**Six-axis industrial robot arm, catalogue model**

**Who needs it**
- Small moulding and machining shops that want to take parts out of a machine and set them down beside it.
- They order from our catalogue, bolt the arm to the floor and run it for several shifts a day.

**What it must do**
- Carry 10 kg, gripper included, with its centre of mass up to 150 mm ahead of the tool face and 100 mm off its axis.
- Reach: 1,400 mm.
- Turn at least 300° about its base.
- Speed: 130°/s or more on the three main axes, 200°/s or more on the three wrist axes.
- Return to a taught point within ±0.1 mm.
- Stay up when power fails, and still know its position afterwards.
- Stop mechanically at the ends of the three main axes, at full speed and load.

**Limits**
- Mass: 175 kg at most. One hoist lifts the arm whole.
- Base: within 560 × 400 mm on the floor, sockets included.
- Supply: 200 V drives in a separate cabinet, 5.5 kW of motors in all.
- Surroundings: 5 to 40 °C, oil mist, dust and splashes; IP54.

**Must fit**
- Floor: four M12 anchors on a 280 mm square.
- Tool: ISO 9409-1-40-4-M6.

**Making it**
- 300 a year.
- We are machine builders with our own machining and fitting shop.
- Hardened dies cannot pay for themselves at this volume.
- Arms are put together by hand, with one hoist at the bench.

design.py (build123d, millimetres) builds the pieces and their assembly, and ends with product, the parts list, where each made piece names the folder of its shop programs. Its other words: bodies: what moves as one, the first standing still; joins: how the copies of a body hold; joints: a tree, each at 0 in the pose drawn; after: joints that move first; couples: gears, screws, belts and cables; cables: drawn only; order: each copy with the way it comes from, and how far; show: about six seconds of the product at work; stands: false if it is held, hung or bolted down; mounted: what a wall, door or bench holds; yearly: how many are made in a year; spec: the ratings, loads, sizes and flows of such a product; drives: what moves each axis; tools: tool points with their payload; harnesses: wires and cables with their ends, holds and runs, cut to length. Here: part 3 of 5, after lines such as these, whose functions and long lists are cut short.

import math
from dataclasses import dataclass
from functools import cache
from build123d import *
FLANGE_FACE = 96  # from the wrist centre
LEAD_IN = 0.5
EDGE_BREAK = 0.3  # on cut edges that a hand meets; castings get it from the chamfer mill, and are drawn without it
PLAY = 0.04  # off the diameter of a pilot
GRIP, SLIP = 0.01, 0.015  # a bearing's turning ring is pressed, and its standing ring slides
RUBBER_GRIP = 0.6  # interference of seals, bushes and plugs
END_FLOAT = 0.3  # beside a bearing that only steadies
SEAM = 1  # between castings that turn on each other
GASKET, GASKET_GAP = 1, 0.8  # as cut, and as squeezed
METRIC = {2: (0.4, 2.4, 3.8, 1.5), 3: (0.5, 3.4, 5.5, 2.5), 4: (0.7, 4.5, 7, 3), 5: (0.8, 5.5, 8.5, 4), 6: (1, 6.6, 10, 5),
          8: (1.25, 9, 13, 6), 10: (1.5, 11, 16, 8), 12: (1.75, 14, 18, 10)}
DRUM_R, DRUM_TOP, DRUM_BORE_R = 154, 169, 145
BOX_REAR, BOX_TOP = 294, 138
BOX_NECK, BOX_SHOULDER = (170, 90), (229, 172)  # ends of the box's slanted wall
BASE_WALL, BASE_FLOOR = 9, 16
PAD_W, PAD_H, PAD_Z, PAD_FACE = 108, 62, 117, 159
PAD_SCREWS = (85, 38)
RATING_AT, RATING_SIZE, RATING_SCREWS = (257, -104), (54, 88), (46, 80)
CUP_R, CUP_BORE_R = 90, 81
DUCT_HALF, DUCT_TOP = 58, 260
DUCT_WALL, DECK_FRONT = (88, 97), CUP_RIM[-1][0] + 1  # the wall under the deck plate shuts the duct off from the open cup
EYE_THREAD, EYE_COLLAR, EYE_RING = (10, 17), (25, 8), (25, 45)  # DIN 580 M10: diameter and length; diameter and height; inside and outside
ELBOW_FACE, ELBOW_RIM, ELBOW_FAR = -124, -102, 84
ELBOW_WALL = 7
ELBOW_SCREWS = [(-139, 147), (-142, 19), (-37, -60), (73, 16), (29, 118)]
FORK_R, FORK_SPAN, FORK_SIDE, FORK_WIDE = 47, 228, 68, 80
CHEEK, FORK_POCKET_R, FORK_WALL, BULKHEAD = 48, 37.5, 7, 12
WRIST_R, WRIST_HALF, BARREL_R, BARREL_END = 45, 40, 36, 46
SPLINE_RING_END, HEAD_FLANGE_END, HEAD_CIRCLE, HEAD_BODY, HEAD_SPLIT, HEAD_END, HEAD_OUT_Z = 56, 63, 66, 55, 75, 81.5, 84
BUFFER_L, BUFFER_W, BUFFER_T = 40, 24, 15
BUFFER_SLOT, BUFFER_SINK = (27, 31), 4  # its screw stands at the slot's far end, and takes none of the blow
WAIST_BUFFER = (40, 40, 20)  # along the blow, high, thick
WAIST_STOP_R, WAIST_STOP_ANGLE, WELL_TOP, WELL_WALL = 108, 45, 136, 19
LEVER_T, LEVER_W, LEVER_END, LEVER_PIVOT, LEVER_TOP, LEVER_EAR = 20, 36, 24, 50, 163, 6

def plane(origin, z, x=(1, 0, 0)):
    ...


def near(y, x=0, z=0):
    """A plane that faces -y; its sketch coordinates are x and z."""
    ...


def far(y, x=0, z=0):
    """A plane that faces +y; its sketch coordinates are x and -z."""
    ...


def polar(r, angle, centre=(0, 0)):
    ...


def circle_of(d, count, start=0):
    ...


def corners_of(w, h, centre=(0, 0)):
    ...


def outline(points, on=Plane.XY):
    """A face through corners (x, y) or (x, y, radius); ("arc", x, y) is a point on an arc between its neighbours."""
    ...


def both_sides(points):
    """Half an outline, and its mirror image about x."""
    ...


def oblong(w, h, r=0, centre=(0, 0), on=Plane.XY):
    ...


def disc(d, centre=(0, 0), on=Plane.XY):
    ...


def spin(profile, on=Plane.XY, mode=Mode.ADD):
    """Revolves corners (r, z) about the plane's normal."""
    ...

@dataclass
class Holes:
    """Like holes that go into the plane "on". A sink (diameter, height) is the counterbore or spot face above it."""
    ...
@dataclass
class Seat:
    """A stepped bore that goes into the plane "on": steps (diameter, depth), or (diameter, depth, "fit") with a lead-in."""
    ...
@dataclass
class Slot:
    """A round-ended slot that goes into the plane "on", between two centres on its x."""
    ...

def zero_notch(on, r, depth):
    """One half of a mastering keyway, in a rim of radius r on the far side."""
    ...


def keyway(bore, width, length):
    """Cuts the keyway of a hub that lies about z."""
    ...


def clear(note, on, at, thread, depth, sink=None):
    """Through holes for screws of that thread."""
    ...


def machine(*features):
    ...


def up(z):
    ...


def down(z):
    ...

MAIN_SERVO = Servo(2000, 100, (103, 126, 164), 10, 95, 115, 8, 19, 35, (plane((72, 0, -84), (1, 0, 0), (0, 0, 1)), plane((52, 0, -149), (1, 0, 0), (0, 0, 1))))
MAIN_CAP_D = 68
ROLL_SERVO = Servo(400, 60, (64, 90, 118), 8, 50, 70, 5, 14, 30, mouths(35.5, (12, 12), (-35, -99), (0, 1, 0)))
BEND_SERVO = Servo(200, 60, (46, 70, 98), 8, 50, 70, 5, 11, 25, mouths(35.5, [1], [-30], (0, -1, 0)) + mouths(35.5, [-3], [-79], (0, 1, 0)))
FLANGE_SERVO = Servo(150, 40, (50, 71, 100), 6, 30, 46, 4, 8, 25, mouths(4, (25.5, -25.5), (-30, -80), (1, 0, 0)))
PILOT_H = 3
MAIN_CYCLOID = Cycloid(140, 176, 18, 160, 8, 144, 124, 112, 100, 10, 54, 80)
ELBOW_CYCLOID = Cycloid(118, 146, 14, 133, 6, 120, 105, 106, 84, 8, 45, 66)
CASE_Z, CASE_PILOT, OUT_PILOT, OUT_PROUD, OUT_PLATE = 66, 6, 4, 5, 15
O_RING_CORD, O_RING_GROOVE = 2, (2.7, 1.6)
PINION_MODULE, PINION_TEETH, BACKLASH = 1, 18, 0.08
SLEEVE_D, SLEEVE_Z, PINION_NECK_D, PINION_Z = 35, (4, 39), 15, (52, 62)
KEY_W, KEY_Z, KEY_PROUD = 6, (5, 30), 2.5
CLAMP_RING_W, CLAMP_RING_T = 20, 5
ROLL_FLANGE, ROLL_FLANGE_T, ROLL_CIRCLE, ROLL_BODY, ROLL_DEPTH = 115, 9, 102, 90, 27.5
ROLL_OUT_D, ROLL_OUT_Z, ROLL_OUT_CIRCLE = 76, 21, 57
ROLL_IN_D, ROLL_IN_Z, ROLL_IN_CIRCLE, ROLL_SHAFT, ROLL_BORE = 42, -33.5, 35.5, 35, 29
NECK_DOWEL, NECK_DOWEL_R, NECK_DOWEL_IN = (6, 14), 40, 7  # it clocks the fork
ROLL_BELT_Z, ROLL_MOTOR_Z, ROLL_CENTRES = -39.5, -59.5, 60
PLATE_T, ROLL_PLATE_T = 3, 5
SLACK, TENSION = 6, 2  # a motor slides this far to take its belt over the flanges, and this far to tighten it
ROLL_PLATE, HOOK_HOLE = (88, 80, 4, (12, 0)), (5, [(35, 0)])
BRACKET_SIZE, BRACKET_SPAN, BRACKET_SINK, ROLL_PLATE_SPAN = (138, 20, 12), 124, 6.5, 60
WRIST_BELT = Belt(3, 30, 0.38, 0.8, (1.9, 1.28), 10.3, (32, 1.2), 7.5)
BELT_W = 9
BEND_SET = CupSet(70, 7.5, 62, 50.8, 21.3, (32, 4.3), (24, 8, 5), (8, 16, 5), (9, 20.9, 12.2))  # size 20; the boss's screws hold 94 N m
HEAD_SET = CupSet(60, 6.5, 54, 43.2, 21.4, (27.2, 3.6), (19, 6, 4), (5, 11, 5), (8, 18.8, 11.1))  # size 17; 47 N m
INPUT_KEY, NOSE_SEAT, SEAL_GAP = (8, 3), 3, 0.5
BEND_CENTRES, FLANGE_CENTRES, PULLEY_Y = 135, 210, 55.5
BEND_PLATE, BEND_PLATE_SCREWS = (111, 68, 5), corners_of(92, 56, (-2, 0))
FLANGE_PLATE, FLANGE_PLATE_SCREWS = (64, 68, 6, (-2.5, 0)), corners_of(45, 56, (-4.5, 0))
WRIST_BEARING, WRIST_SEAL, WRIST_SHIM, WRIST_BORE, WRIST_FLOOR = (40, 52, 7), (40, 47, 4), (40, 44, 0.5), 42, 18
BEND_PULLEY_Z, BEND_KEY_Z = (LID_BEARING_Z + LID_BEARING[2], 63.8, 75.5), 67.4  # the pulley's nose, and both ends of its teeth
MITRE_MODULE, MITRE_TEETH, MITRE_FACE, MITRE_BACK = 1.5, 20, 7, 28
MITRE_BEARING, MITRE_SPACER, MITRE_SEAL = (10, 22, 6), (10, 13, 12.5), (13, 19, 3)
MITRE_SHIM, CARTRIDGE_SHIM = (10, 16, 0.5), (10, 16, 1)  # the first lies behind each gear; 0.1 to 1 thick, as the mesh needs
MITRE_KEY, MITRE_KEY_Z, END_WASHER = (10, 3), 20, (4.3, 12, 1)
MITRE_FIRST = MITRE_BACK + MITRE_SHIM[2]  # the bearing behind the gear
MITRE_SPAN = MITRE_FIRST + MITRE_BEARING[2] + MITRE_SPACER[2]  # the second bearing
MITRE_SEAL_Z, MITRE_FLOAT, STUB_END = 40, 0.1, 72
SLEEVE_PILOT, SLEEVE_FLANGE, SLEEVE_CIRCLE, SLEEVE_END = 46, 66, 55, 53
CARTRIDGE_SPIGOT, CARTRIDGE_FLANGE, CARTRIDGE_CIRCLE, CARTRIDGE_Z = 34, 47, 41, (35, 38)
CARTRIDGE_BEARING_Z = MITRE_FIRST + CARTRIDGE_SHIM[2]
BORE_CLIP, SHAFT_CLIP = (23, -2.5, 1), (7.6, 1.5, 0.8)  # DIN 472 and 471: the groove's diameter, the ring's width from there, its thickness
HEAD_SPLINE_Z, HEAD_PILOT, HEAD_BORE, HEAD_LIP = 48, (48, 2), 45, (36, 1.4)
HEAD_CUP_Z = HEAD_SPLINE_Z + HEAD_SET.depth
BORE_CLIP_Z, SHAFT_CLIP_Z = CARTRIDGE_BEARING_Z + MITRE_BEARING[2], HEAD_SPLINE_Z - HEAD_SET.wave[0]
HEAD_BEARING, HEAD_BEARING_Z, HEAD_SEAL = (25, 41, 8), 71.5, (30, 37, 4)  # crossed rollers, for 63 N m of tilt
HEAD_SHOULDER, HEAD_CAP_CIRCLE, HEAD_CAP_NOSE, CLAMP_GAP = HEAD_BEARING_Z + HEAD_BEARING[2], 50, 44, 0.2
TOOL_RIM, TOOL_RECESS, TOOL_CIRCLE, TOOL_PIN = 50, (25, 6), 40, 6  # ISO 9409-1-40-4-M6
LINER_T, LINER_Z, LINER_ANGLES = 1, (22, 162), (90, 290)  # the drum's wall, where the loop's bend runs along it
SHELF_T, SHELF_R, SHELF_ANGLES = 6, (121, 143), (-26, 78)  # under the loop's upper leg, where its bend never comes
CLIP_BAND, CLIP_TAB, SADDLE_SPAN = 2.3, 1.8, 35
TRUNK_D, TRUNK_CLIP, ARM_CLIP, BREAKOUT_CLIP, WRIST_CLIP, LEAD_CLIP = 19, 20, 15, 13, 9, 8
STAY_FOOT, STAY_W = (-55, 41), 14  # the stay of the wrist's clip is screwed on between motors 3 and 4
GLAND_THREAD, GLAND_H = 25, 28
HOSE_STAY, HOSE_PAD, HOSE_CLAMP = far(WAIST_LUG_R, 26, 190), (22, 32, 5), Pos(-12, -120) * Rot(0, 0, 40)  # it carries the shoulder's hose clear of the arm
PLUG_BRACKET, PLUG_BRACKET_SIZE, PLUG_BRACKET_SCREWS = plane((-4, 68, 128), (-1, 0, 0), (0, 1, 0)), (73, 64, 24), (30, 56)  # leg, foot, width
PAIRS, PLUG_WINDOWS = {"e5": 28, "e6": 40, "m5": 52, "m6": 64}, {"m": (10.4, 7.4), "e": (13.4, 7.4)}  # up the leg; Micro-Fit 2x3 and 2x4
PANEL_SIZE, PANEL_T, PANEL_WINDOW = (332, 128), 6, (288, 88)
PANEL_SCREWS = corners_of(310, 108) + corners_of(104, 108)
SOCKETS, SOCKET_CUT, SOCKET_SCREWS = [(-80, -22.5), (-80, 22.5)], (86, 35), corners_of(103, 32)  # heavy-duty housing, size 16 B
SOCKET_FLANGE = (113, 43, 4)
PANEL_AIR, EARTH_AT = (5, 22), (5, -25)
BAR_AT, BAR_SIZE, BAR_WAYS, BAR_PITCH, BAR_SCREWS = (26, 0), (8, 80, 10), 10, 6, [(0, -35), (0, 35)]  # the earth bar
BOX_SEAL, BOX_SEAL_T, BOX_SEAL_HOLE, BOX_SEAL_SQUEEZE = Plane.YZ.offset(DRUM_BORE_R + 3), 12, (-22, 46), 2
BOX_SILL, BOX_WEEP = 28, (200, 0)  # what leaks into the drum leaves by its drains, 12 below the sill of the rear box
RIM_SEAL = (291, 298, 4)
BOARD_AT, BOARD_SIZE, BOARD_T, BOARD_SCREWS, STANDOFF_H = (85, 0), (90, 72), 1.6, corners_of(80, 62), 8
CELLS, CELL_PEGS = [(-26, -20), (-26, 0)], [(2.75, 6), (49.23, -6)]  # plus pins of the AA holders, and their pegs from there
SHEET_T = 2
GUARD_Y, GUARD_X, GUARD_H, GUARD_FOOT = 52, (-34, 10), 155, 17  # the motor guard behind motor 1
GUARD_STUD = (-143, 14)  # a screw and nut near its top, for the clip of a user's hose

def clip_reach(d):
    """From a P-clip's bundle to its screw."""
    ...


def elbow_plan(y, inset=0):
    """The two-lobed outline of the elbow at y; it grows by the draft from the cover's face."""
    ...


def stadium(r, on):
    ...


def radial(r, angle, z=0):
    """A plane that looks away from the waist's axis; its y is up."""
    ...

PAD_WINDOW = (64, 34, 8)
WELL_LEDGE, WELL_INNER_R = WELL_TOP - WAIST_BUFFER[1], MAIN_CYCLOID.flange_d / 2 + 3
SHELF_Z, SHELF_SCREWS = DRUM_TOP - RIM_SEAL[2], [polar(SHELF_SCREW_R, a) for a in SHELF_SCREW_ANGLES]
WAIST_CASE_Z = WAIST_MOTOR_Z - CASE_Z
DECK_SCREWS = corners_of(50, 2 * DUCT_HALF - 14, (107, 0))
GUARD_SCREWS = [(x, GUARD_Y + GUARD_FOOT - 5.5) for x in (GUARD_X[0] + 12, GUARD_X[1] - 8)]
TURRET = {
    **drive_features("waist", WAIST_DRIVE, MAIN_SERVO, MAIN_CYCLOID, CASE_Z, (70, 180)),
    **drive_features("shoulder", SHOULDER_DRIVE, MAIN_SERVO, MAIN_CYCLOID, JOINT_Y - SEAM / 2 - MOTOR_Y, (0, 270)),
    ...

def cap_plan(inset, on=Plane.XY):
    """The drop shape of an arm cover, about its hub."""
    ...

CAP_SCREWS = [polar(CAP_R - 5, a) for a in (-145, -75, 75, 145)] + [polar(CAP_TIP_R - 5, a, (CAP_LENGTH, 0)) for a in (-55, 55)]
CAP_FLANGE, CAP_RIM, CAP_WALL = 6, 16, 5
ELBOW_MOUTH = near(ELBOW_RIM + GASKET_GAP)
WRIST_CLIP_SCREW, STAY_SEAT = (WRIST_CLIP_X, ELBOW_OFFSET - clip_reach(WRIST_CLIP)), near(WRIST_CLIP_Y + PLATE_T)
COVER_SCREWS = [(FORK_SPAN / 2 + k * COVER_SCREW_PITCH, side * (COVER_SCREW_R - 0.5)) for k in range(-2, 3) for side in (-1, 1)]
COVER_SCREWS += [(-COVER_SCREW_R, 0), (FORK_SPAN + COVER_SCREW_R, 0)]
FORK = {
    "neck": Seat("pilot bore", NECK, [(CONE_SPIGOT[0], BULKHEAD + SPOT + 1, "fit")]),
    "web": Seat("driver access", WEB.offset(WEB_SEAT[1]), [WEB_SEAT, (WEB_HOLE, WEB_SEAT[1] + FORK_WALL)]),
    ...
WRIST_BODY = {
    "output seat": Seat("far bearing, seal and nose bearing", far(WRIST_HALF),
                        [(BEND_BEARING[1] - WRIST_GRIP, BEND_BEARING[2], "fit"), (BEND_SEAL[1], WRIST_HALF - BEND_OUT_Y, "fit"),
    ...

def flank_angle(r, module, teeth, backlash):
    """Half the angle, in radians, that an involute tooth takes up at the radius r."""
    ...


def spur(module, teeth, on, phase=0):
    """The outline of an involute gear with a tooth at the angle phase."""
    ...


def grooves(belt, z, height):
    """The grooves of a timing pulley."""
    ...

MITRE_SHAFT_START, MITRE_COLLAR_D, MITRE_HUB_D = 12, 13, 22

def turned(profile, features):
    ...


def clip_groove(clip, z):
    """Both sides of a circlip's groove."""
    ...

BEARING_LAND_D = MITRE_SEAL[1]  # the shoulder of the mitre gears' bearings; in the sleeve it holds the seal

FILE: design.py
WRIST_SLEEVE = {"screws": clear("flange screws", up(SLEEVE_END), FORK["sleeve"].at, 4, SLEEVE_END - CHEEK)}


def wrist_sleeve_profile():
    r, pilot, shoulder = (WRIST_BEARING[0] - SLIP) / 2, (SLEEVE_PILOT - PLAY) / 2, WRIST_HALF + WRIST_SHIM[2]
    seat, land, low, high = (MITRE_BEARING[1] + SLIP) / 2, BEARING_LAND_D / 2, MITRE_FIRST + MITRE_BEARING[2], MITRE_SPAN - MITRE_FLOAT
    return [(r - LEAD_IN, MITRE_BACK), (r, MITRE_BACK + LEAD_IN), (r, shoulder), (pilot - LEAD_IN, shoulder), (pilot, shoulder + LEAD_IN), (pilot, CHEEK),
            (SLEEVE_FLANGE / 2, CHEEK), (SLEEVE_FLANGE / 2, SLEEVE_END), (seat + LEAD_IN, SLEEVE_END), (seat, SLEEVE_END - LEAD_IN), (seat, high), (land, high),
            (land, low + 0.3), (land + 0.3, low), (seat, low), (seat, MITRE_BACK + LEAD_IN), (seat + LEAD_IN, MITRE_BACK)]


def make_wrist_sleeve():
    """The near trunnion of axis 5, with the mitre shaft inside it."""
    return turned(wrist_sleeve_profile(), WRIST_SLEEVE)


CARTRIDGE = {"screws": clear("flange screws", up(CARTRIDGE_Z[1]), WRIST_BODY["cartridge"].at, 3, CARTRIDGE_Z[1] - CARTRIDGE_Z[0])}


def cartridge_profile():
    r, seat, (face, end) = (CARTRIDGE_SPIGOT - PLAY / 2) / 2, (MITRE_BEARING[1] + SLIP) / 2, CARTRIDGE_Z
    return [(BEARING_LAND_D / 2, MITRE_BACK), (r - LEAD_IN, MITRE_BACK), (r, MITRE_BACK + LEAD_IN), (r, face), (CARTRIDGE_FLANGE / 2, face), (CARTRIDGE_FLANGE / 2, end),
            (seat + LEAD_IN, end), (seat, end - LEAD_IN), (seat, CARTRIDGE_BEARING_Z), (BEARING_LAND_D / 2, CARTRIDGE_BEARING_Z)]


def make_cartridge():
    """Holds the bearing behind the second mitre gear, between a lip and a circlip."""
    low, high = clip_groove(BORE_CLIP, BORE_CLIP_Z)
    with BuildPart() as cartridge:
        spin(cartridge_profile())
        extrude(disc(BORE_CLIP[0], on=up(low)), high - low, mode=Mode.SUBTRACT)
        machine(*CARTRIDGE.values())
    return cartridge.part

SPLINE_RING = {
    "screws": clear("reducer screws", up(SPLINE_RING_END), WRIST_BODY["head"].at, 3, SPLINE_RING_END - BARREL_END),
    "spline": Holes("screws of the circular spline", up(SPLINE_RING_END), HEAD_SET.holes, 3, SPLINE_RING_END - HEAD_SPLINE_Z, "tap", True),
}


def spline_ring_profile():
    spline, pilot, floor = HEAD_SET.outside / 2, HEAD_PILOT[0] / 2, SPLINE_RING_END - HEAD_PILOT[1] - 0.5
    return [(spline + LEAD_IN, BARREL_END), (BARREL_R, BARREL_END), (BARREL_R, SPLINE_RING_END), (pilot + LEAD_IN, SPLINE_RING_END), (pilot, SPLINE_RING_END - LEAD_IN),
            (pilot, floor), (HEAD_BORE / 2, floor), (HEAD_BORE / 2, HEAD_SPLINE_Z), (spline, HEAD_SPLINE_Z), (spline, BARREL_END + LEAD_IN)]


def make_spline_ring():
    """The black ring behind the housing of reducer 6; it carries the circular spline, which centres it in the barrel."""
    return turned(spline_ring_profile(), SPLINE_RING)


HEAD_HOUSING = {
    "screws": clear("reducer screws", up(HEAD_FLANGE_END), WRIST_BODY["head"].at, 3, HEAD_FLANGE_END - SPLINE_RING_END),
    "cap": Holes("cap screws", up(HEAD_SPLIT), circle_of(HEAD_CAP_CIRCLE, 12), 2, 6.5, "tap"),
    "zero": zero_notch(up(HEAD_FLANGE_END), BARREL_R, 4),  # a stepped key reaches from here to the tool flange's notch
}
BEARING_CAP = {"screws": clear("cap screws", up(HEAD_END), HEAD_HOUSING["cap"].at, 2, HEAD_END - HEAD_SPLIT - CLAMP_GAP)}


def head_housing_profile():
    pilot, seat, lip = (HEAD_PILOT[0] - PLAY / 2) / 2, HEAD_BEARING[1] / 2, HEAD_LIP[0] / 2
    low, roof = SPLINE_RING_END - HEAD_PILOT[1], HEAD_BEARING_Z - HEAD_LIP[1]
    return [(HEAD_BORE / 2, low), (pilot - LEAD_IN, low), (pilot, low + LEAD_IN), (pilot, SPLINE_RING_END), (BARREL_R - EDGE_BREAK, SPLINE_RING_END),
            (BARREL_R, SPLINE_RING_END + EDGE_BREAK), (BARREL_R, HEAD_FLANGE_END - LEAD_IN), (BARREL_R - LEAD_IN, HEAD_FLANGE_END),
            (HEAD_BODY / 2, HEAD_FLANGE_END), (HEAD_BODY / 2, HEAD_SPLIT - EDGE_BREAK), (HEAD_BODY / 2 - EDGE_BREAK, HEAD_SPLIT),
            (seat + LEAD_IN, HEAD_SPLIT), (seat, HEAD_SPLIT - LEAD_IN), (seat, HEAD_BEARING_Z), (lip, HEAD_BEARING_Z), (lip, roof), (HEAD_BORE / 2, roof)]


def make_flange_reducer_housing():
    """It stands round the cup of reducer 6, and holds the crossed roller bearing."""
    return turned(head_housing_profile(), HEAD_HOUSING)


def bearing_cap_profile():
    r, seat, seal, low, top = HEAD_BODY / 2, HEAD_BEARING[1] / 2, HEAD_SEAL[1] / 2, HEAD_SPLIT + CLAMP_GAP, HEAD_OUT_Z - END_FLOAT
    return [(seat + LEAD_IN, low), (r - LEAD_IN, low), (r, low + LEAD_IN), (r, HEAD_END - EDGE_BREAK), (r - EDGE_BREAK, HEAD_END),
            (HEAD_CAP_NOSE / 2, HEAD_END), (HEAD_CAP_NOSE / 2, top - EDGE_BREAK), (HEAD_CAP_NOSE / 2 - EDGE_BREAK, top),
            (seal + LEAD_IN, top), (seal, top - LEAD_IN), (seal, HEAD_SHOULDER), (seat, HEAD_SHOULDER), (seat, low + LEAD_IN)]


def make_bearing_cap():
    """Clamps the crossed rollers' outer ring, and holds the seal."""
    return turned(bearing_cap_profile(), BEARING_CAP)


OUTPUT_HUB = {"screws": Holes("output screws", up(HEAD_SPLIT), HEAD_SET.out_holes, 4.2, HEAD_SPLIT - HEAD_CUP_Z, through=True)}
OUTPUT_HUB_BORE, TOOL_SPIGOT_Z = 8.5, HEAD_SPLIT + 0.5


def output_hub_profile():
    r, shoulder, nose = (HEAD_BEARING[0] - SLIP) / 2, HEAD_SEAL[0] / 2, (HEAD_SET.nose[1] - GRIP) / 2
    return [(nose + LEAD_IN, HEAD_CUP_Z), (shoulder - 1, HEAD_CUP_Z), (shoulder, HEAD_CUP_Z + 1), (shoulder, HEAD_BEARING_Z), (r, HEAD_BEARING_Z), (r, HEAD_SPLIT - 0.3),
            (r - 0.3, HEAD_SPLIT), (OUTPUT_HUB_BORE / 2, HEAD_SPLIT), (OUTPUT_HUB_BORE / 2, HEAD_CUP_Z + NOSE_SEAT), (nose, HEAD_CUP_Z + NOSE_SEAT), (nose, HEAD_CUP_Z + LEAD_IN)]


def make_output_hub():
    """The cup's screws draw it and the tool flange against the two sides of the crossed rollers' inner ring."""
    return turned(output_hub_profile(), OUTPUT_HUB)


TOOL_FLANGE = {
    "recess": Seat("tool recess", up(FLANGE_FACE), [(*TOOL_RECESS, "fit")]),
    "screws": Holes("output screws", down(TOOL_SPIGOT_Z), HEAD_SET.out_holes, HEAD_SET.boss_screws[2], 9.5, "tap"),
    "tool": Holes("tool threads", up(FLANGE_FACE), circle_of(TOOL_CIRCLE, 4, 45), 6, FLANGE_FACE - HEAD_OUT_Z, "tap", True),
    "pin": Holes("tool pin", up(FLANGE_FACE), [polar(TOOL_CIRCLE / 2, -90)], TOOL_PIN, FLANGE_FACE - HEAD_OUT_Z, "ream", True),
    "zero": zero_notch(down(HEAD_OUT_Z), TOOL_RIM / 2, 6),
}


def tool_flange_profile():
    r, spigot, track = TOOL_RIM / 2, (HEAD_BEARING[0] - SLIP) / 2, HEAD_SEAL[0] / 2
    return [(0, TOOL_SPIGOT_Z), (spigot - 0.3, TOOL_SPIGOT_Z), (spigot, TOOL_SPIGOT_Z + 0.3), (spigot, HEAD_SHOULDER), (track - LEAD_IN, HEAD_SHOULDER),
            (track, HEAD_SHOULDER + LEAD_IN), (track, HEAD_OUT_Z), (r, HEAD_OUT_Z), (r, FLANGE_FACE - LEAD_IN), (r - LEAD_IN, FLANGE_FACE), (0, FLANGE_FACE)]


def make_tool_flange():
    """Its face is ISO 9409-1-40-4-M6."""
    return turned(tool_flange_profile(), TOOL_FLANGE)


# ================================================================ buffers
STOP_BUFFER = {
    "sink": Slot("sink for the screw's head", up(BUFFER_T), BUFFER_SLOT, 10, BUFFER_SINK),
    "slot": Slot("screw slot", up(BUFFER_T - BUFFER_SINK), BUFFER_SLOT, 6, BUFFER_T - BUFFER_SINK + 0.5),
}


def make_stop_buffer():
    """Polyurethane of 60 Shore D, struck at x = 0."""
    with BuildPart() as buffer:
        extrude(oblong(BUFFER_L, BUFFER_W, centre=(BUFFER_L / 2, 0)), BUFFER_T)
        machine(*STOP_BUFFER.values())
    return buffer.part


def make_waist_buffer():
    """A plain block of the same polyurethane."""
    with BuildPart() as buffer:
        Box(*WAIST_BUFFER)
    return buffer.part


# ================================================================ sheet pieces
def blank(face, thickness, *cuts):
    """A flat piece: cuts are faces, or (diameter, places) for round holes."""
    with BuildPart() as sheet:
        extrude(face, thickness)
        for cut in cuts:
            for hole in [cut] if isinstance(cut, Face) else [disc(cut[0], at) for at in cut[1]]:
                extrude(hole, thickness, mode=Mode.SUBTRACT)
    return sheet.part


def slots(width, places, way=1):
    """Slots along x that let a motor take its belt and tension it; way is -1 in the piece that stands still."""
    return [oblong(width + SLACK + TENSION, width, width / 2, (x + way * (SLACK - TENSION) / 2, y)) for x, y in places]


def motor_plate(size, screws, motor, *cuts):
    return blank(oblong(*size), PLATE_T, (motor.pilot + 0.3, [(0, 0)]), (METRIC[motor.screw][1], motor.holes), *slots(METRIC[4][1], screws), *cuts)


def make_bend_motor_plate():
    """Forked round the end of motor 6."""
    side = FLANGE_SERVO.frame + 5
    return motor_plate(BEND_PLATE, BEND_PLATE_SCREWS, BEND_SERVO, oblong(side + 2 * (SLACK + TENSION), side, 3, (FLANGE_CENTRES - BEND_CENTRES, 0)))


def make_flange_motor_plate():
    return motor_plate(FLANGE_PLATE, FLANGE_PLATE_SCREWS, FLANGE_SERVO)


ROLL_MOTOR_PLATE = {"motor": Holes("motor screws", up(ROLL_PLATE_T), ROLL_SERVO.holes, ROLL_SERVO.screw, ROLL_PLATE_T, "tap", True)}


def roll_motor_plate_blank():
    screws, width, length = BRACKET_SIZE[2] / 2 - ELBOW_MOUTH.origin.Y - ROLL_CENTRES, METRIC[6][1], 30
    forks = [oblong(length + width, width, width / 2, (screws - TENSION + length / 2, side * ROLL_PLATE_SPAN / 2)) for side in (-1, 1)]
    return blank(oblong(*ROLL_PLATE), ROLL_PLATE_T, (ROLL_SERVO.pilot + 0.3, [(0, 0)]), HOOK_HOLE, *forks)


def make_roll_motor_plate():
    """Slides on its bracket; a spring balance in the hook hole sets the tension of belt 4."""
    with BuildPart() as plate:
        add(roll_motor_plate_blank())
        machine(*ROLL_MOTOR_PLATE.values())
    return plate.part


def clamp_ring(unit):
    return blank(disc(unit.out_circle + CLAMP_RING_W), CLAMP_RING_T, (unit.out_circle - CLAMP_RING_W, [(0, 0)]), (METRIC[unit.out_screw][1], unit.out_holes))


def make_shoulder_clamp_ring():
    return clamp_ring(MAIN_CYCLOID)


def make_elbow_clamp_ring():
    return clamp_ring(ELBOW_CYCLOID)


def make_stop_lever():
    """It rocks on its round foot, and its ears lie under the buffers; 21 kN at the tip bend it with 120 MPa."""
    end, half, ear = LEVER_END / 2, LEVER_W / 2, LEVER_W / 2 + LEVER_EAR
    side = [(end, LEVER_PIVOT), (end - 1, LEVER_PIVOT + 8), (ear, WELL_LEDGE - 6, 3), (ear, WELL_LEDGE, 1), (half, WELL_LEDGE), (half, WELL_TOP + 1, 3),
            (end, WAIST_CASE_Z - 2, 5), (end, LEVER_TOP, 4)]
    return blank(outline([("arc", 0, LEVER_PIVOT - end), *side, *((-x, *rest) for x, *rest in side[::-1])]), LEVER_T)


def make_loop_shelf():
    (inner, outer), (start, end) = SHELF_R, SHELF_ANGLES
    tip = lambda angle, way: ("arc", *polar((outer - inner) / 2, angle + way * 90, polar((outer + inner) / 2, angle)))
    plan = [polar(outer, start), ("arc", *polar(outer, 0)), polar(outer, end), tip(end, 1), polar(inner, end), ("arc", *polar(inner, 0)), polar(inner, start), tip(start, -1)]
    return blank(outline(plan), SHELF_T, (METRIC[4][1], SHELF_SCREWS))


def make_loop_liner():
    """A smooth sheet that keeps the waist's loop off the raw casting."""
    (low, high), (start, end) = LINER_Z, LINER_ANGLES
    with BuildPart() as liner:
        revolve(oblong(LINER_T, high - low, 0, (DRUM_BORE_R - LINER_T / 2, (low + high) / 2), near(0)), Axis.Z, end - start)
    return liner.part


STAY_LENGTH = math.dist(STAY_FOOT, WRIST_CLIP_SCREW)
CLIP_STAY = {"clip": Holes("clip screw", up(PLATE_T), [(STAY_LENGTH, 0)], 5, PLATE_T, "tap", True)}


def clip_stay_blank():
    return blank(oblong(STAY_LENGTH + STAY_W, STAY_W, STAY_W / 2, (STAY_LENGTH / 2, 0)), PLATE_T, (METRIC[5][1], [(0, 0)]))


def make_clip_stay():
    with BuildPart() as stay:
        add(clip_stay_blank())
        machine(*CLIP_STAY.values())
    return stay.part


HOSE_STAY_HOLES = {"clamp": Holes("clamp screws", Plane(HOSE_CLAMP).offset(PLATE_T), circle_of(SADDLE_SPAN, 2), 4, PLATE_T, "tap", True)}


def hose_stay_blank():
    half, low = HOSE_PAD[0] / 2, HOSE_PAD[1] / 2
    head = [(*tuple((HOSE_CLAMP * Pos(x, y)).position)[:2], 5) for x, y in ((-25, 9), (-25, -9), (25, -9))]
    return blank(outline([(half, low, 5), (-half, low, 5), (-half, -3 * low, 30), *head]), PLATE_T, (METRIC[5][1], TURRET["stay"].at))


def make_hose_stay():
    with BuildPart() as stay:
        add(hose_stay_blank())
        machine(*HOSE_STAY_HOLES.values())
    return stay.part


def angle_section(leg, foot, t):
    """A bent sheet in x and z: its leg lies on z = 0 toward -x, its foot stands on x = 0; the inside radius is t."""
    return outline([(-leg, 0), (0, 0, 2 * t), (0, foot), (-t, foot), (-t, t, t), (-leg, t)], near(0))


ROLL_MOTOR_BRACKET = {
    "feet": clear("foot screws", up(BRACKET_SIZE[2] - BRACKET_SINK), [(side * BRACKET_SPAN / 2, 0) for side in (-1, 1)], 6, BRACKET_SIZE[2] - BRACKET_SINK, (11, BRACKET_SINK)),
    "plate": Holes("motor plate screws", far(BRACKET_SIZE[1] / 2, 0, BRACKET_SIZE[2] / 2), [(side * ROLL_PLATE_SPAN / 2, 0) for side in (-1, 1)], 6, BRACKET_SIZE[1], "tap", True),
}


def make_roll_motor_bracket():
    """Bright flat bar."""
    with BuildPart() as bracket:
        extrude(oblong(*BRACKET_SIZE[:2]), BRACKET_SIZE[2])
        machine(*ROLL_MOTOR_BRACKET.values())
    return bracket.part


GUARD_W, GUARD_MID = GUARD_X[1] - GUARD_X[0], sum(GUARD_X) / 2
GUARD_HOLES = [(x - GUARD_MID, y - GUARD_Y) for x, y in GUARD_SCREWS]


def make_motor_guard():
    """Shields motor 1 on the arm's side."""
    with BuildPart() as bracket:
        extrude(angle_section(GUARD_H, GUARD_FOOT, SHEET_T), GUARD_W / 2, both=True)
        machine(clear("foot screws", Plane.YZ, [(-y, z) for y, z in GUARD_HOLES], 4, SHEET_T), clear("stud", up(SHEET_T), [GUARD_STUD], 5, SHEET_T))
    return bracket.part


def plug_windows():
    return [oblong(*PLUG_WINDOWS[name[0]][::-1], centre=(-height, 0)) for name, height in PAIRS.items()]


def make_plug_bracket():
    leg, foot, width = PLUG_BRACKET_SIZE
    with BuildPart() as bracket:
        extrude(angle_section(leg, foot, SHEET_T), width / 2, both=True)
        extrude(plug_windows(), SHEET_T, mode=Mode.SUBTRACT)
        machine(clear("foot screws", Plane.YZ, [(0, z) for z in PLUG_BRACKET_SCREWS], 5, SHEET_T))
    return bracket.part


def offset_all(places, by):
    return [(x + by[0], y + by[1]) for x, y in places]


CONNECTOR_PANEL = {
    "screws": clear("panel screws", up(PANEL_T), PANEL_SCREWS, 5, PANEL_T),
    "sockets": Holes("socket screws", up(PANEL_T), [p for at in SOCKETS for p in offset_all(SOCKET_SCREWS, at)], 4, PANEL_T, "tap", True),
    "board": Holes("board standoffs", up(PANEL_T), offset_all(BOARD_SCREWS, BOARD_AT), 3, PANEL_T, "tap", True),
    "earth": Holes("earth screw", up(PANEL_T), [EARTH_AT], 5, PANEL_T, "tap", True),
    "bar": Holes("earth bar screws", up(PANEL_T), offset_all(BAR_SCREWS, BAR_AT), 4, PANEL_T, "tap", True),
    "air": Holes("air inlet", up(PANEL_T), [PANEL_AIR], 14, PANEL_T, "tap", True, fine=1),
}


def connector_panel_blank():
    return blank(oblong(*PANEL_SIZE, 6), PANEL_T, *(oblong(*SOCKET_CUT, 2, at) for at in SOCKETS))


def make_connector_panel():
    with BuildPart() as panel:
        add(connector_panel_blank())
        machine(*CONNECTOR_PANEL.values())
    return panel.part


def deck_plan():
    half, inner, outer, front = DUCT_HALF - 1, CUP_BORE_R + 1, DRUM_R - 1, DECK_FRONT
    y, x = math.sqrt(inner ** 2 - front ** 2), math.sqrt(outer ** 2 - half ** 2)
    return outline([(front, -y), (front, -half, 2), (x, -half), ("arc", outer, 0), (x, half), (front, half, 2), (front, y), ("arc", inner, 0)])


def make_deck_plate():
    return blank(deck_plan(), SHEET_T, (METRIC[4][1], DECK_SCREWS))


def make_deck_gasket():
    return blank(deck_plan(), GASKET, oblong(36, 2 * DUCT_HALF - 28, 3, (DUCT_WALL[1] + 18, 0)), (METRIC[4][1], DECK_SCREWS))


def make_side_plate():
    return blank(oblong(PAD_W, PAD_H, 7), SHEET_T, (METRIC[4][1], corners_of(*PAD_SCREWS)))


RATING_T = 1


def make_rating_plate():
    return blank(oblong(*RATING_SIZE, 3), RATING_T, (METRIC[3][1], corners_of(*RATING_SCREWS)))


def make_panel_gasket():
    return blank(oblong(*PANEL_SIZE, 6), GASKET, oblong(*PANEL_WINDOW, 10), (METRIC[5][1], PANEL_SCREWS))


def make_socket_gasket():
    return blank(oblong(*SOCKET_FLANGE), GASKET, oblong(*SOCKET_CUT, 2), (METRIC[4][1], SOCKET_SCREWS))


def make_box_seal():
    """Closed-cell foam on the sill of the rear box, slit from above to take the trunk; rim and slit are bonded with sealant."""
    top, wide = BOX_TOP - BASE_WALL, BOX_NECK[1] - BASE_WALL - 2
    face = oblong(2 * (wide + BOX_SEAL_SQUEEZE), top - BOX_SILL + 2 * BOX_SEAL_SQUEEZE, 6, (0, (top + BOX_SILL) / 2))
    y, z = BOX_SEAL_HOLE
    return blank(face, BOX_SEAL_T, (TRUNK_D - 1, [BOX_SEAL_HOLE]), oblong(0.4, top, centre=(y, z + top / 2)))


def make_side_gasket():
    return blank(oblong(PAD_W, PAD_H, 7), GASKET, oblong(*PAD_WINDOW), (METRIC[4][1], corners_of(*PAD_SCREWS)))


def make_arm_gasket():
    return blank(cap_plan(0), GASKET, cap_plan(CAP_RIM), (METRIC[4][1], CAP_SCREWS))


def make_elbow_gasket():
    flat = near(ELBOW_RIM).to_local_coords
    opening = flat(elbow_plan(ELBOW_RIM, ELBOW_WALL)).cut(*(disc(16, at) for at in ELBOW_SCREWS))
    return blank(flat(elbow_plan(ELBOW_RIM, 0.5)), GASKET, opening.face(), (METRIC[4][1], ELBOW_SCREWS))


def make_fork_gasket():
    return blank(stadium(FORK_R - 0.5, Plane.XY), GASKET, stadium(FORK_POCKET_R, Plane.XY), (METRIC[3][1], COVER_SCREWS))


def make_battery_board():
    return blank(oblong(*BOARD_SIZE), BOARD_T, (3.2, BOARD_SCREWS), (2.64, [p for at in CELLS for p in offset_all(CELL_PEGS, at)]))


# ================================================================ bought motors
def rotor_profile(motor, gap=0):
    """The rotor from the encoder's disc over the brake's disc and the magnets to the face; with a gap, the room round it."""
    stator, brake, _ = motor.ends
    journal = motor.shaft / 2 + 1 + gap / 10
    profile = []
    for share, low, high in ((0.25, brake + 9, brake + 7), (0.32, stator + 9, stator + 5), (0.26, stator - 8, motor.flange + 4)):
        r = share * motor.frame + gap
        profile += [(journal, -low - gap / 10), (r, -low - gap / 10), (r, gap / 10 - high), (journal, gap / 10 - high)]
    return [(0, profile[0][1]), *profile[1:], (journal, PILOT_H)]


def hollow(motor):
    spin([*rotor_profile(motor, 0.5), (0, PILOT_H)], mode=Mode.SUBTRACT)


def octagon(side, cut, on=Plane.XY):
    a, b = side / 2, side / 2 - cut
    return outline(both_sides([(a, b), (b, a), (-b, a), (-a, b)]), on)


def servo_holes(motor):
    return clear("flange screws", down(-motor.flange), motor.holes, motor.screw, motor.flange)


def fluted(motor, start, end):
    """A length of the square body, fluted at its corners for the screws."""
    extrude(octagon(motor.frame, 0.13 * motor.frame, down(-start)), end - start)
    for at in circle_of(motor.circle + 4, 4, 45):
        extrude(disc(METRIC[motor.screw][2] + 6, at, down(-start)), end - start, mode=Mode.SUBTRACT)


PLUG_THREAD = (23, 10)  # M23 x 1, on the receptacle's barrel


def socket(motor, which):
    mouth = motor.sockets[which]
    if motor is MAIN_SERVO:
        side = (38, 29)[which]
        extrude(oblong(side, side, 3, on=mouth), MAIN_CAP_D / 2 - 6 - mouth.origin.X)
        extrude(disc(PLUG_THREAD[0], on=mouth), PLUG_THREAD[1])
    else:
        extrude(oblong((16, 17)[which], 11.4, on=mouth), -13)
        extrude(oblong(*PLUG_WINDOWS["me"[which]], on=mouth), -6, mode=Mode.SUBTRACT)


def make_motor(motor):
    """The stator in its case."""
    with BuildPart() as case:
        fluted(motor, motor.flange, motor.ends[0])
        if motor is MAIN_SERVO:
            with BuildSketch(down(-motor.flange)):  # grooves along the four sides
                with PolarLocations(motor.frame / 2, 4):
                    with Locations(*[(0, y) for y in (-26, -21, 21, 26)]):
                        Rectangle(2, 2)
            extrude(amount=motor.ends[0], mode=Mode.SUBTRACT)
        extrude(oblong(motor.frame, motor.frame, 0.09 * motor.frame), -motor.flange)
        extrude(disc(motor.pilot - PLAY), PILOT_H)
        socket(motor, 0)
        hollow(motor)
        machine(servo_holes(motor))
    return case.part


def make_brake(motor):
    with BuildPart() as brake:
        fluted(motor, motor.ends[0] + 1, motor.ends[1])
        extrude(disc(motor.frame - 6, on=down(-motor.ends[0])), 1)
        if motor is MAIN_SERVO:
            for at in circle_of(106, 4, 24):  # tie screws
                extrude(disc(5, at, down(-motor.ends[1])), 3)
        hollow(motor)
    return brake.part


def make_encoder(motor):
    _, start, end = motor.ends
    with BuildPart() as encoder:
        if motor is MAIN_SERVO:
            cap = MAIN_CAP_D / 2
            spin([(0, start), (46, start), (45, start + 6, 2), (cap + 1, start + 7), (cap, end, 5), (0, end)], down(0))
            for at in circle_of(80, 4, 45):  # screws of the cap
                extrude(disc(5, at, down(-start)), 9)
        else:
            fluted(motor, start, end)
        socket(motor, 1)
        hollow(motor)
    return encoder.part


KEY_SEAT = plane((MAIN_SERVO.shaft / 2 + KEY_PROUD - KEY_W, 0, sum(KEY_Z) / 2), (1, 0, 0), (0, 0, 1))
SHAFT_THREAD = Holes("end screw", up(MAIN_SERVO.shaft_length), [(0, 0)], 6, 16, "tap")


def make_key():
    """DIN 6885 A, in the frame of its motor."""
    with BuildPart() as key:
        extrude(oblong(KEY_Z[1] - KEY_Z[0], KEY_W, KEY_W / 2, on=KEY_SEAT), KEY_W)
    return key.part


def make_motor_shaft(motor, pulley_seat=None):
    r = (motor.shaft - PLAY / 2) / 2
    with BuildPart() as shaft:
        spin([*rotor_profile(motor, 0), (r, PILOT_H), (r, motor.shaft_length - LEAD_IN), (r - LEAD_IN, motor.shaft_length), (0, motor.shaft_length)])
        if pulley_seat:
            machine(pulley_seat)
        else:
            add(make_key(), mode=Mode.SUBTRACT)
            machine(SHAFT_THREAD)
    return shaft.part


PLUG_RISE, PLUG_BEND, PLUG_CLAMP, PLUG_REACH, BOOT_D = 41, 17, (27, 35), 58, 14
PLUG_OUTLET = plane((0, 0, PLUG_RISE), (1, 0, 0), (0, 1, 0))


def make_angled_plug():
    """A circular elbow plug: it screws on along z, and its cable leaves along x."""
    start, end = PLUG_CLAMP
    with BuildPart() as plug:
        spin([(PLUG_THREAD[0] / 2, 0), (14, 0), (14, 3), (15, 4), (15, 12), (13, 13), (13, 15), (14, 15), (14, 18), (11.5, 19),
              (11.5, PLUG_RISE - PLUG_BEND), (0, PLUG_RISE - PLUG_BEND), (0, PLUG_THREAD[1]), (PLUG_THREAD[0] / 2, PLUG_THREAD[1])])
        revolve(disc(23, on=up(PLUG_RISE - PLUG_BEND)), Axis((PLUG_BEND, 0, PLUG_RISE - PLUG_BEND), (0, 1, 0)), 90)
        spin([(0, PLUG_BEND), (13, PLUG_BEND), (13, start - 2), (10, start), (10, end), (0, end)], PLUG_OUTLET)
        extrude(oblong(8, 36, 3, on=PLUG_OUTLET.offset(start + 1)), end - start - 1)  # saddle of the cable clamp, and its screws
        extrude([disc(5, ((start + 1 + end) / 2, PLUG_RISE + side * 13.5), near(0)) for side in (-1, 1)], 6.5, both=True)
        extrude(disc(BOOT_D, on=PLUG_OUTLET.offset(start)), end - start, mode=Mode.SUBTRACT)
    return plug.part


def make_plug_boot():
    """The rubber bush that the plug's saddle squeezes onto the lead."""
    r, bore = (BOOT_D + RUBBER_GRIP) / 2, 3.8
    with BuildPart() as boot:
        spin([(bore, PLUG_CLAMP[0]), (r, PLUG_CLAMP[0]), (r, PLUG_CLAMP[1]), (r - 1.5, PLUG_REACH), (bore, PLUG_REACH)], PLUG_OUTLET)
    return boot.part


# ================================================================ bought reducers
CRANK_Z, CRANK_D, CRANK_END = (PINION_Z[0] + 1, PINION_Z[1] - 1), 16, 98


def case_screws(unit):
    return clear("case screws", up(CASE_Z + unit.flange_t), unit.case_holes, unit.screw, unit.flange_t)


def carrier_threads(unit):
    return Holes("output threads", up(unit.out_z), unit.out_holes, unit.out_screw, 18, "tap", True)


def race(r, z, play=0):
    return [(r + play, z - 3), (r + 3 + play, z), (r + play, z + 3)]


def make_cycloid_case(unit):
    pilot, bore, low, top = (unit.pilot - PLAY) / 2, (unit.out_d - PLAY) / 2, CASE_Z - CASE_PILOT, unit.out_z - OUT_PROUD
    groove, floor = CASE_Z - CASE_PILOT / 2 - O_RING_GROOVE[0] / 2, unit.pilot / 2 - O_RING_GROOVE[1]
    with BuildPart() as case:
        spin([(pilot - 3, PINION_Z[1]), (pilot - 3, low), (pilot - LEAD_IN, low), (pilot, low + LEAD_IN), (pilot, groove), (floor, groove),
              (floor, groove + O_RING_GROOVE[0]), (pilot, groove + O_RING_GROOVE[0]), (pilot, CASE_Z), (unit.flange_d / 2, CASE_Z),
              (unit.flange_d / 2, CASE_Z + unit.flange_t), (unit.body / 2, CASE_Z + unit.flange_t), (unit.body / 2, top), (bore + 0.05, top),
              *race(bore, CASE_Z + 20, 0.05)[::-1], (bore + 0.05, PINION_Z[1])])
        machine(case_screws(unit))
    return case.part


def crank_profile(play):
    r = CRANK_D / 2
    return [(r + play, CRANK_Z[1]), *race(r, CRANK_END - 15, play), (r + play, CRANK_END + play), (0, CRANK_END + play)]


def make_cycloid_carrier(unit):
    r, ring, (width, depth) = (unit.out_d - PLAY) / 2, (unit.face_ring + O_RING_CORD - O_RING_GROOVE[0]) / 2, O_RING_GROOVE
    with BuildPart() as carrier:
        spin([(12, PINION_Z[1]), (r, PINION_Z[1]), *race(r, CASE_Z + 20), (r, unit.out_z - LEAD_IN), (r - LEAD_IN, unit.out_z), (ring + width, unit.out_z),
              (ring + width, unit.out_z - depth), (ring, unit.out_z - depth), (ring, unit.out_z), (ring - 2, unit.out_z),
              (ring - 2, unit.out_z - 5), (12, unit.out_z - 5)])
        for at in unit.cranks:
            spin([(0, CRANK_Z[1]), *crank_profile(0.04)], Plane(origin=(*at, 0)), Mode.SUBTRACT)
        machine(carrier_threads(unit))
    return carrier.part


def make_crank_gear(unit):
    """A spur gear with its circlip on the splined end of a crank."""
    # the reducer's eccentrics, discs and pins are left out
    low, high = CRANK_Z
    with BuildPart() as crank:
        extrude(spur(PINION_MODULE, unit.crank_teeth, up(low), 180 + 180 / unit.crank_teeth), high - low)
        spin([(0, low - 3), (7, low - 3), (7, low - 1), (9.5, low - 1), (9.5, high), *crank_profile(0)])
    return crank.part


ROLL_UNIT = {
    "flange": clear("flange screws", up(ROLL_FLANGE_T), circle_of(ROLL_CIRCLE, 12), 4, ROLL_FLANGE_T),
    "output": Holes("output threads", up(ROLL_OUT_Z), circle_of(ROLL_OUT_CIRCLE, 12), 4, 8, "tap", True),
    "input": Holes("input threads", down(ROLL_IN_Z), circle_of(ROLL_IN_CIRCLE, 6), 3, 5, "tap", True),
}


def make_roll_reducer_housing():
    body, bore, out, top = (ROLL_BODY - PLAY) / 2, ROLL_SHAFT / 2, ROLL_OUT_D / 2, ROLL_OUT_Z - 1
    with BuildPart() as housing:
        spin([(bore + 0.05, -ROLL_DEPTH), (body - 0.8, -ROLL_DEPTH), (body, 0.8 - ROLL_DEPTH), (body, 0), (ROLL_FLANGE / 2, 0), (ROLL_FLANGE / 2, ROLL_FLANGE_T),
              (body, ROLL_FLANGE_T), (body, top), (out + 0.05, top), *race(out, 11, 0.05)[::-1], (out + 0.05, 2), (bore + 0.05, 2),
              *race(bore, -12, 0.05)[::-1]])
        machine(ROLL_UNIT["flange"])
    return housing.part

def make_roll_reducer_output():
    bore, out = ROLL_SHAFT / 2 + 0.45, ROLL_OUT_D / 2
    with BuildPart() as output:
        spin([(bore, 2.3), (out, 2.3), *race(out, 11), (out, ROLL_OUT_Z), (bore, ROLL_OUT_Z)])
        machine(ROLL_UNIT["output"])
    return output.part


def make_roll_reducer_input():
    r = ROLL_SHAFT / 2
    with BuildPart() as shaft:
        spin([(ROLL_BORE / 2, ROLL_IN_Z), ((ROLL_IN_D - PLAY) / 2, ROLL_IN_Z), ((ROLL_IN_D - PLAY) / 2, -ROLL_DEPTH - 0.4), (r, -ROLL_DEPTH - 0.4),
              *race(r, -12), (r, ROLL_OUT_Z + 1), (ROLL_BORE / 2, ROLL_OUT_Z + 1)])
        chamfer(shaft.faces().sort_by(Axis.Z)[0].outer_wire().edges(), LEAD_IN)
        machine(ROLL_UNIT["input"])
    return shaft.part


def spline_screws(unit):
    return Holes("spline screws", up(unit.width), unit.holes, 3.5, unit.width, through=True)


def boss_screws(unit):
    return clear("output screws", up(unit.boss[1] - unit.depth), unit.out_holes, unit.boss_screws[2], unit.boss[1])


FLEX_WALL = 0.6


def make_circular_spline(unit):
    # the fine teeth of both splines are drawn as smooth faces
    with BuildPart() as spline:
        extrude(disc(unit.outside - PLAY / 2), unit.width)
        chamfer(spline.edges().filter_by(GeomType.CIRCLE), 0.3)
        extrude(disc(unit.pitch_d + 0.1), unit.width, mode=Mode.SUBTRACT)
        machine(spline_screws(unit))
    return spline.part


def make_flexspline(unit):
    teeth, boss, bore, face = unit.pitch_d / 2 - 0.1, unit.boss[0] / 2, unit.nose[1] / 2 + GRIP, -unit.depth
    r, floor = teeth - FLEX_WALL / 2, face + FLEX_WALL / 2
    with BuildPart() as cup:
        spin([(bore, face), (boss, face), (boss, floor), (r, floor, 2 + FLEX_WALL), (r, -1), (teeth, 0), (teeth, unit.width), (r - FLEX_WALL, unit.width),
              (r - FLEX_WALL, floor + FLEX_WALL, 2), (boss, floor + FLEX_WALL), (boss, face + unit.boss[1]), (bore, face + unit.boss[1])])
        machine(boss_screws(unit))
    return cup.part


def make_wave_generator(unit):
    # the oval cam and its thin bearing are drawn round
    (low, high), (bore, hub, _), r, balls = unit.wave, unit.hub, unit.pitch_d / 2 - 1.5 * FLEX_WALL - 0.15, 0.41 * unit.pitch_d
    with BuildPart() as wave:
        spin([(bore / 2, low), (hub / 2, low), (hub / 2, 0), (r - LEAD_IN, 0), (r, LEAD_IN), (r, high), (balls + 1.3, high), (balls + 1.3, high - 2),
              (balls - 1.3, high - 2), (balls - 1.3, high), (bore / 2, high)])
        keyway(bore, INPUT_KEY[1], high)
    return wave.part


# ================================================================ bought gears, belts, bearings and seals
MITRE_FRONT = 11.5


@cache
def make_small_key(length, width):
    """DIN 6885 A."""
    with BuildPart() as key:
        extrude(oblong(length, width, width / 2), width)
        chamfer(key.edges().filter_by(Plane.XY), 0.2)
    return key.part


def make_mitre_gear():
    """Its pitch cone's apex is the origin."""
    cone = MITRE_MODULE * MITRE_TEETH / math.sqrt(2)
    toe, spur_teeth = 1 - MITRE_FACE / cone, MITRE_TEETH * math.sqrt(2)
    on_cone = lambda h, k=1: (k * (cone + h) / math.sqrt(2), k * (cone - h) / math.sqrt(2))
    side = []
    for h in (-1.25, -0.8, -0.4, 0, 0.4, 0.8, 1.2):
        r = cone + h * MITRE_MODULE
        gap = math.pi / spur_teeth - flank_angle(r, MITRE_MODULE, spur_teeth, BACKLASH)
        side.append((r * math.cos(gap) - cone, r * math.sin(gap)))
    sections = [Wire.make_polygon([(on_cone(h, k)[0], k * t, on_cone(h, k)[1]) for h, t in both_sides(side)]) for k in (toe - 0.05, 1.05)]
    with BuildPart() as gear:
        bore, front, heel = MITRE_BEARING[0] / 2 + GRIP, on_cone(-3, toe), on_cone(-4)
        spin([(bore, MITRE_FRONT), (front[0], MITRE_FRONT), on_cone(MITRE_MODULE, toe), on_cone(MITRE_MODULE), heel, (MITRE_HUB_D / 2, heel[1]), (MITRE_HUB_D / 2, MITRE_BACK - 1),
              (MITRE_SHIM[1] / 2, MITRE_BACK - 1), (MITRE_SHIM[1] / 2, MITRE_BACK), (bore, MITRE_BACK)])
        with PolarLocations(0, MITRE_TEETH):
            add(Solid.make_loft(sections, ruled=True), mode=Mode.SUBTRACT)
        keyway(2 * bore, MITRE_KEY[1], MITRE_BACK)
    return gear.part


def set_screw_holes(pulley):
    return [Holes("set screw", radial(pulley.hub_d / 2, angle, pulley.belt.hub / 2), [(0, 0)], 4, (pulley.hub_d - pulley.bore) / 2 + 1, "tap", True) for angle in (0, 90)]


def make_pulley(pulley):
    """Its hub's end lies on z = 0, and its keyway toward x."""
    belt = pulley.belt
    rim_d, rim = belt.rim
    with BuildPart() as wheel:
        extrude(disc(pulley.hub_d), belt.hub)
        for z in (belt.hub, belt.hub + rim + belt.face):
            extrude(disc(rim_d, on=up(z)), rim)
        extrude(disc(2 * (belt.r - belt.land), on=up(belt.hub + rim)), belt.face)
        add(grooves(belt, belt.hub + rim, belt.face), mode=Mode.SUBTRACT)
        extrude(disc(pulley.bore), 2 * belt.middle, mode=Mode.SUBTRACT)
        keyway(pulley.bore, pulley.key[1], 2 * belt.middle)
        machine(*set_screw_holes(pulley))
    return wheel.part


def make_bend_input_pulley():
    """Without flanges, as the motor's pulley guides the belt."""
    (nose, low, high), bore, tip = BEND_PULLEY_Z, BEND_SET.hub[0] / 2, WRIST_BELT.r - WRIST_BELT.land
    sink, floor = END_WASHER[1] / 2 + 1, STUB_END + END_FLOAT
    with BuildPart() as wheel:
        spin([(bore, nose), (MITRE_COLLAR_D / 2, nose), (MITRE_COLLAR_D / 2, low), (tip, low), (tip, high), (sink, high), (sink, floor), (bore, floor)])
        add(grooves(WRIST_BELT, low, high - low), mode=Mode.SUBTRACT)
        keyway(2 * bore, INPUT_KEY[1], high)
    return wheel.part


def make_belt(belt, centres):
    """Round a pulley at the origin and one at x = centres."""
    half = centres + math.pi * belt.r

    def on_loop(s, h):
        turn, s = divmod(s, half)
        x, y = (s, belt.r + h) if s < centres else polar(belt.r + h, 90 - math.degrees((s - centres) / belt.r), (centres, 0))
        return (centres - x, -y) if turn else (x, y)

    w, depth = belt.groove[0] / 2, belt.groove[1]
    tooth = [(-0.95 * w, 0), (-0.8 * w, 0.6 * depth), (-0.35 * w, 0.9 * depth), (0.35 * w, 0.9 * depth), (0.8 * w, 0.6 * depth), (0.95 * w, 0)]
    inside = [on_loop((k + 0.5) * belt.pitch + u, -belt.land - h) for k in range(round(2 * half / belt.pitch)) for u, h in tooth]
    back = belt.r + belt.back
    with BuildPart() as loop:
        extrude(Face(oblong(centres + 2 * back, 2 * back, back, (centres / 2, 0), up(-BELT_W / 2)).outer_wire(),
                     [Wire.make_polygon([(x, y, -BELT_W / 2) for x, y in inside])]), BELT_W, dir=(0, 0, 1))
    return loop.part


def make_bearing_ring(size, outer):
    """One ring of a slim ball bearing."""
    # the balls go with the inner ring; cage and seals are left out
    bore, outside, width = size
    pitch, ball = (bore + outside) / 4, (outside - bore) / 4
    edge, way = (outside / 2, 1) if outer else (bore / 2, -1)
    with BuildPart() as ring:
        lip = pitch + way * 0.3 * ball
        spin([(lip, 0), (lip, width), (edge - way * 0.3, width), (edge, width - 0.3), (edge, 0.3), (edge - way * 0.3, 0)])
        with Locations(up(width / 2)):
            Torus(pitch, ball / 2 + way * 0.03, mode=Mode.SUBTRACT)
            if not outer:
                with PolarLocations(pitch, round(3.6 * pitch / ball), 5):
                    Sphere(ball / 2)
    return ring.part


def make_roller_ring(outer):
    """One ring of the crossed roller bearing."""
    # the rollers are one ring of square section that goes with the inner ring
    bore, outside, width = HEAD_BEARING
    pitch, middle, roller = (bore + outside) / 4, width / 2, 2
    edge, way = (outside / 2, 1) if outer else (bore / 2, -1)
    with BuildPart() as ring:
        spin([(pitch + way * 0.5, 0), (pitch + way * 0.5, width), (edge - way * 0.3, width), (edge, width - 0.3), (edge, 0.3), (edge - way * 0.3, 0)])
        spin([polar(roller + outer * 0.04, angle, (pitch, middle)) for angle in (0, 90, 180, 270)], mode=Mode.SUBTRACT if outer else Mode.ADD)
    return ring.part


def make_rim_seal():
    """A face seal whose lip runs on the turret's rim."""
    inner, outer, h = RIM_SEAL[0] / 2, (RIM_SEAL[1] + RUBBER_GRIP) / 2, RIM_SEAL[2]
    with BuildPart() as seal:
        spin([(inner, -h), (outer, -h), (outer, -2), (inner + 1, -2), (outer, SEAM + 0.6), (outer - 0.8, SEAM + 0.6), (inner, -1.5)])
    return seal.part


def make_shaft_seal(size):
    """Its air side lies on z = 0."""
    r, h, w = size[0] / 2 - RUBBER_GRIP / 4, (size[1] - size[0] + RUBBER_GRIP) / 2, size[2]
    ring = [(0.93, 0), (1, 0.1), (1, 0.9), (0.93, 1), (0.76, 1), (0.72, 0.95), (0.72, 0.28)]
    lip = [(0.3, 0.28), (0.25, 0.42), (0.36, 0.6), (0.36, 0.88), (0.3, 0.95), (0.23, 0.95), (0, 0.72), (0.2, 0.28), (0.22, 0)]
    with BuildPart() as seal:
        spin([(r + a * h, b * w) for a, b in ring] + [(r + a * w, b * w) for a, b in lip])
    return seal.part


def make_o_ring(bore):
    with BuildPart() as ring:
        Torus((bore + O_RING_CORD) / 2, O_RING_CORD / 2)
    return ring.part


# ================================================================ standard parts
def shank(d, length):
    return [(0, -length), (0.4 * d, -length), (d / 2, 0.1 * d - length), (d / 2, 0)]


def hexagon(across, on):
    return outline(circle_of(across / math.cos(math.radians(30)), 6), on)


@cache
def make_cap_screw(d, length):
    _, _, head, key = METRIC[d]
    with BuildPart() as screw:
        spin([*shank(d, length), (head / 2, 0), (head / 2, 0.9 * d), (head / 2 - 0.1 * d, d), (0, d)])
        extrude(hexagon(key, up(d)), -0.55 * d, mode=Mode.SUBTRACT)
    return screw.part


@cache
def make_button_screw(d, length):
    with BuildPart() as screw:
        spin([*shank(d, length), (0.95 * d, 0), (0.95 * d, 0.08 * d), ("arc", 0.72 * d, 0.37 * d), (0.42 * d, 0.55 * d), (0, 0.55 * d)])
        extrude(hexagon(d / 2 + 0.5, up(0.55 * d)), -0.35 * d, mode=Mode.SUBTRACT)
    return screw.part


LOCK_NUTS = {4: (7, 3.2, 5), 5: (8, 4.7, 6.2)}  # ISO 10511: across flats, height of the hexagon, height in all


@cache
def make_lock_nut(d):
    across, body, height = LOCK_NUTS[d]
    with BuildPart() as nut:
        extrude(hexagon(across, up(0)), body)
        spin([(0, body), (0.47 * across, body), (0.47 * across, height - 0.5), (0.4 * across, height), (0, height)])
        extrude(disc(d), height, mode=Mode.SUBTRACT)
    return nut.part


def make_dowel():
    r, length = (NECK_DOWEL[0] + GRIP) / 2, NECK_DOWEL[1]
    with BuildPart() as dowel:
        spin([(0, 0), (r - 0.3, 0), (r, 1), (r, length - 1), (r - 0.3, length), (0, length)])
    return dowel.part


SET_SCREW_L = 5


def make_set_screw(d, length):
    with BuildPart() as screw:
        spin([*shank(d, length), (0, 0)])
        extrude(hexagon(d / 2, up(0)), -length / 2, mode=Mode.SUBTRACT)
    return screw.part


def make_ring(bore, outside, height):
    """A washer or a spacer."""
    with BuildPart() as ring:
        spin([(bore / 2, 0), (outside / 2, 0), (outside / 2, height), (bore / 2, height)])
    return ring.part


def make_circlip(groove, width, thickness):
    eyes = [polar(groove / 2 + width, side * 25) for side in (-1, 1)]
    with BuildPart() as clip:
        spin(corners_of(abs(width), thickness, ((groove + width) / 2, thickness / 2)))
        extrude(outline([(0, 0), polar(2 * groove, -25), polar(2 * groove, 25)]), thickness, mode=Mode.SUBTRACT)
        extrude([disc(1.5 * abs(width), at) for at in eyes], thickness)
        extrude([disc(0.8 * abs(width), at) for at in eyes], thickness, mode=Mode.SUBTRACT)
    return clip.part


def make_grease_plug():
    with BuildPart() as plug:
        spin([*shank(8, 8), (6, 0), (6, 3), (0, 3)])
        extrude(hexagon(4, up(3)), -4, mode=Mode.SUBTRACT)
    return plug.part


DRAIN_PLUG = (12, 10)


def make_drain_plug():
    with BuildPart() as plug:
        spin([*shank(*DRAIN_PLUG), (0, 0)])
        extrude(hexagon(6, up(0)), -5, mode=Mode.SUBTRACT)
    return plug.part


def make_eye_bolt():
    """DIN 580 M10."""
    (collar, height), (inside, outside) = EYE_COLLAR, EYE_RING
    with BuildPart() as eye:
        spin([*shank(*EYE_THREAD), (collar / 2, 0), (collar / 2, height / 2), (0.3 * collar, height), (0, height)])
        with Locations(near(0, 0, outside / 2)):
            Torus((outside + inside) / 4, (outside - inside) / 4)
    return eye.part


def make_p_clip(d):
    """Its tab lies on z = 0 with the screw at the origin; the bundle runs along y."""
    r, centre = d / 2 + CLIP_BAND, -clip_reach(d)
    with BuildPart() as clip:
        extrude(disc(2 * r, (centre, r), near(0)), 7, both=True)
        extrude(outline(both_sides([(6, 6, 5), (centre, 6)])), CLIP_TAB)
        extrude(disc(d, (centre, r), near(0)), 7, both=True, mode=Mode.SUBTRACT)
        machine(Holes("screw", up(CLIP_TAB), [(0, 0)], 5.3, CLIP_TAB, through=True, sink=(9, d + 5)))
    return clip.part


def make_saddle(d):
    """A cushioned clamp with a screw on each side; the bundle runs along y."""
    r = d / 2 + CLIP_BAND
    with BuildPart() as clamp:
        extrude(outline([(-r, 0), (r, 0), (r, r), ("arc", 0, 2 * r), (-r, r)], near(0)), 7, both=True)
        extrude(oblong(SADDLE_SPAN + 7.5, 12, 5), CLIP_TAB)
        extrude(disc(d, (0, r), near(0)), 7, both=True, mode=Mode.SUBTRACT)
        machine(clear("screws", up(CLIP_TAB), circle_of(SADDLE_SPAN, 2), 4, CLIP_TAB))
    return clamp.part


GLAND_BORE, CONDUIT_D = 18, 21.5
GLAND_NUT, GLAND_BEND = 7, 28


def make_conduit_gland():
    with BuildPart() as gland:
        extrude(hexagon(32, up(0)), GLAND_NUT)
        spin([(0, -8), (GLAND_THREAD / 2, -8), (GLAND_THREAD / 2, GLAND_NUT), (15, GLAND_NUT), (15, GLAND_H, 2), (0, GLAND_H)])
        machine(Seat("bore", up(GLAND_H), [(CONDUIT_D, GLAND_H - 6), (GLAND_BORE, GLAND_H + 8)]))
    return gland.part
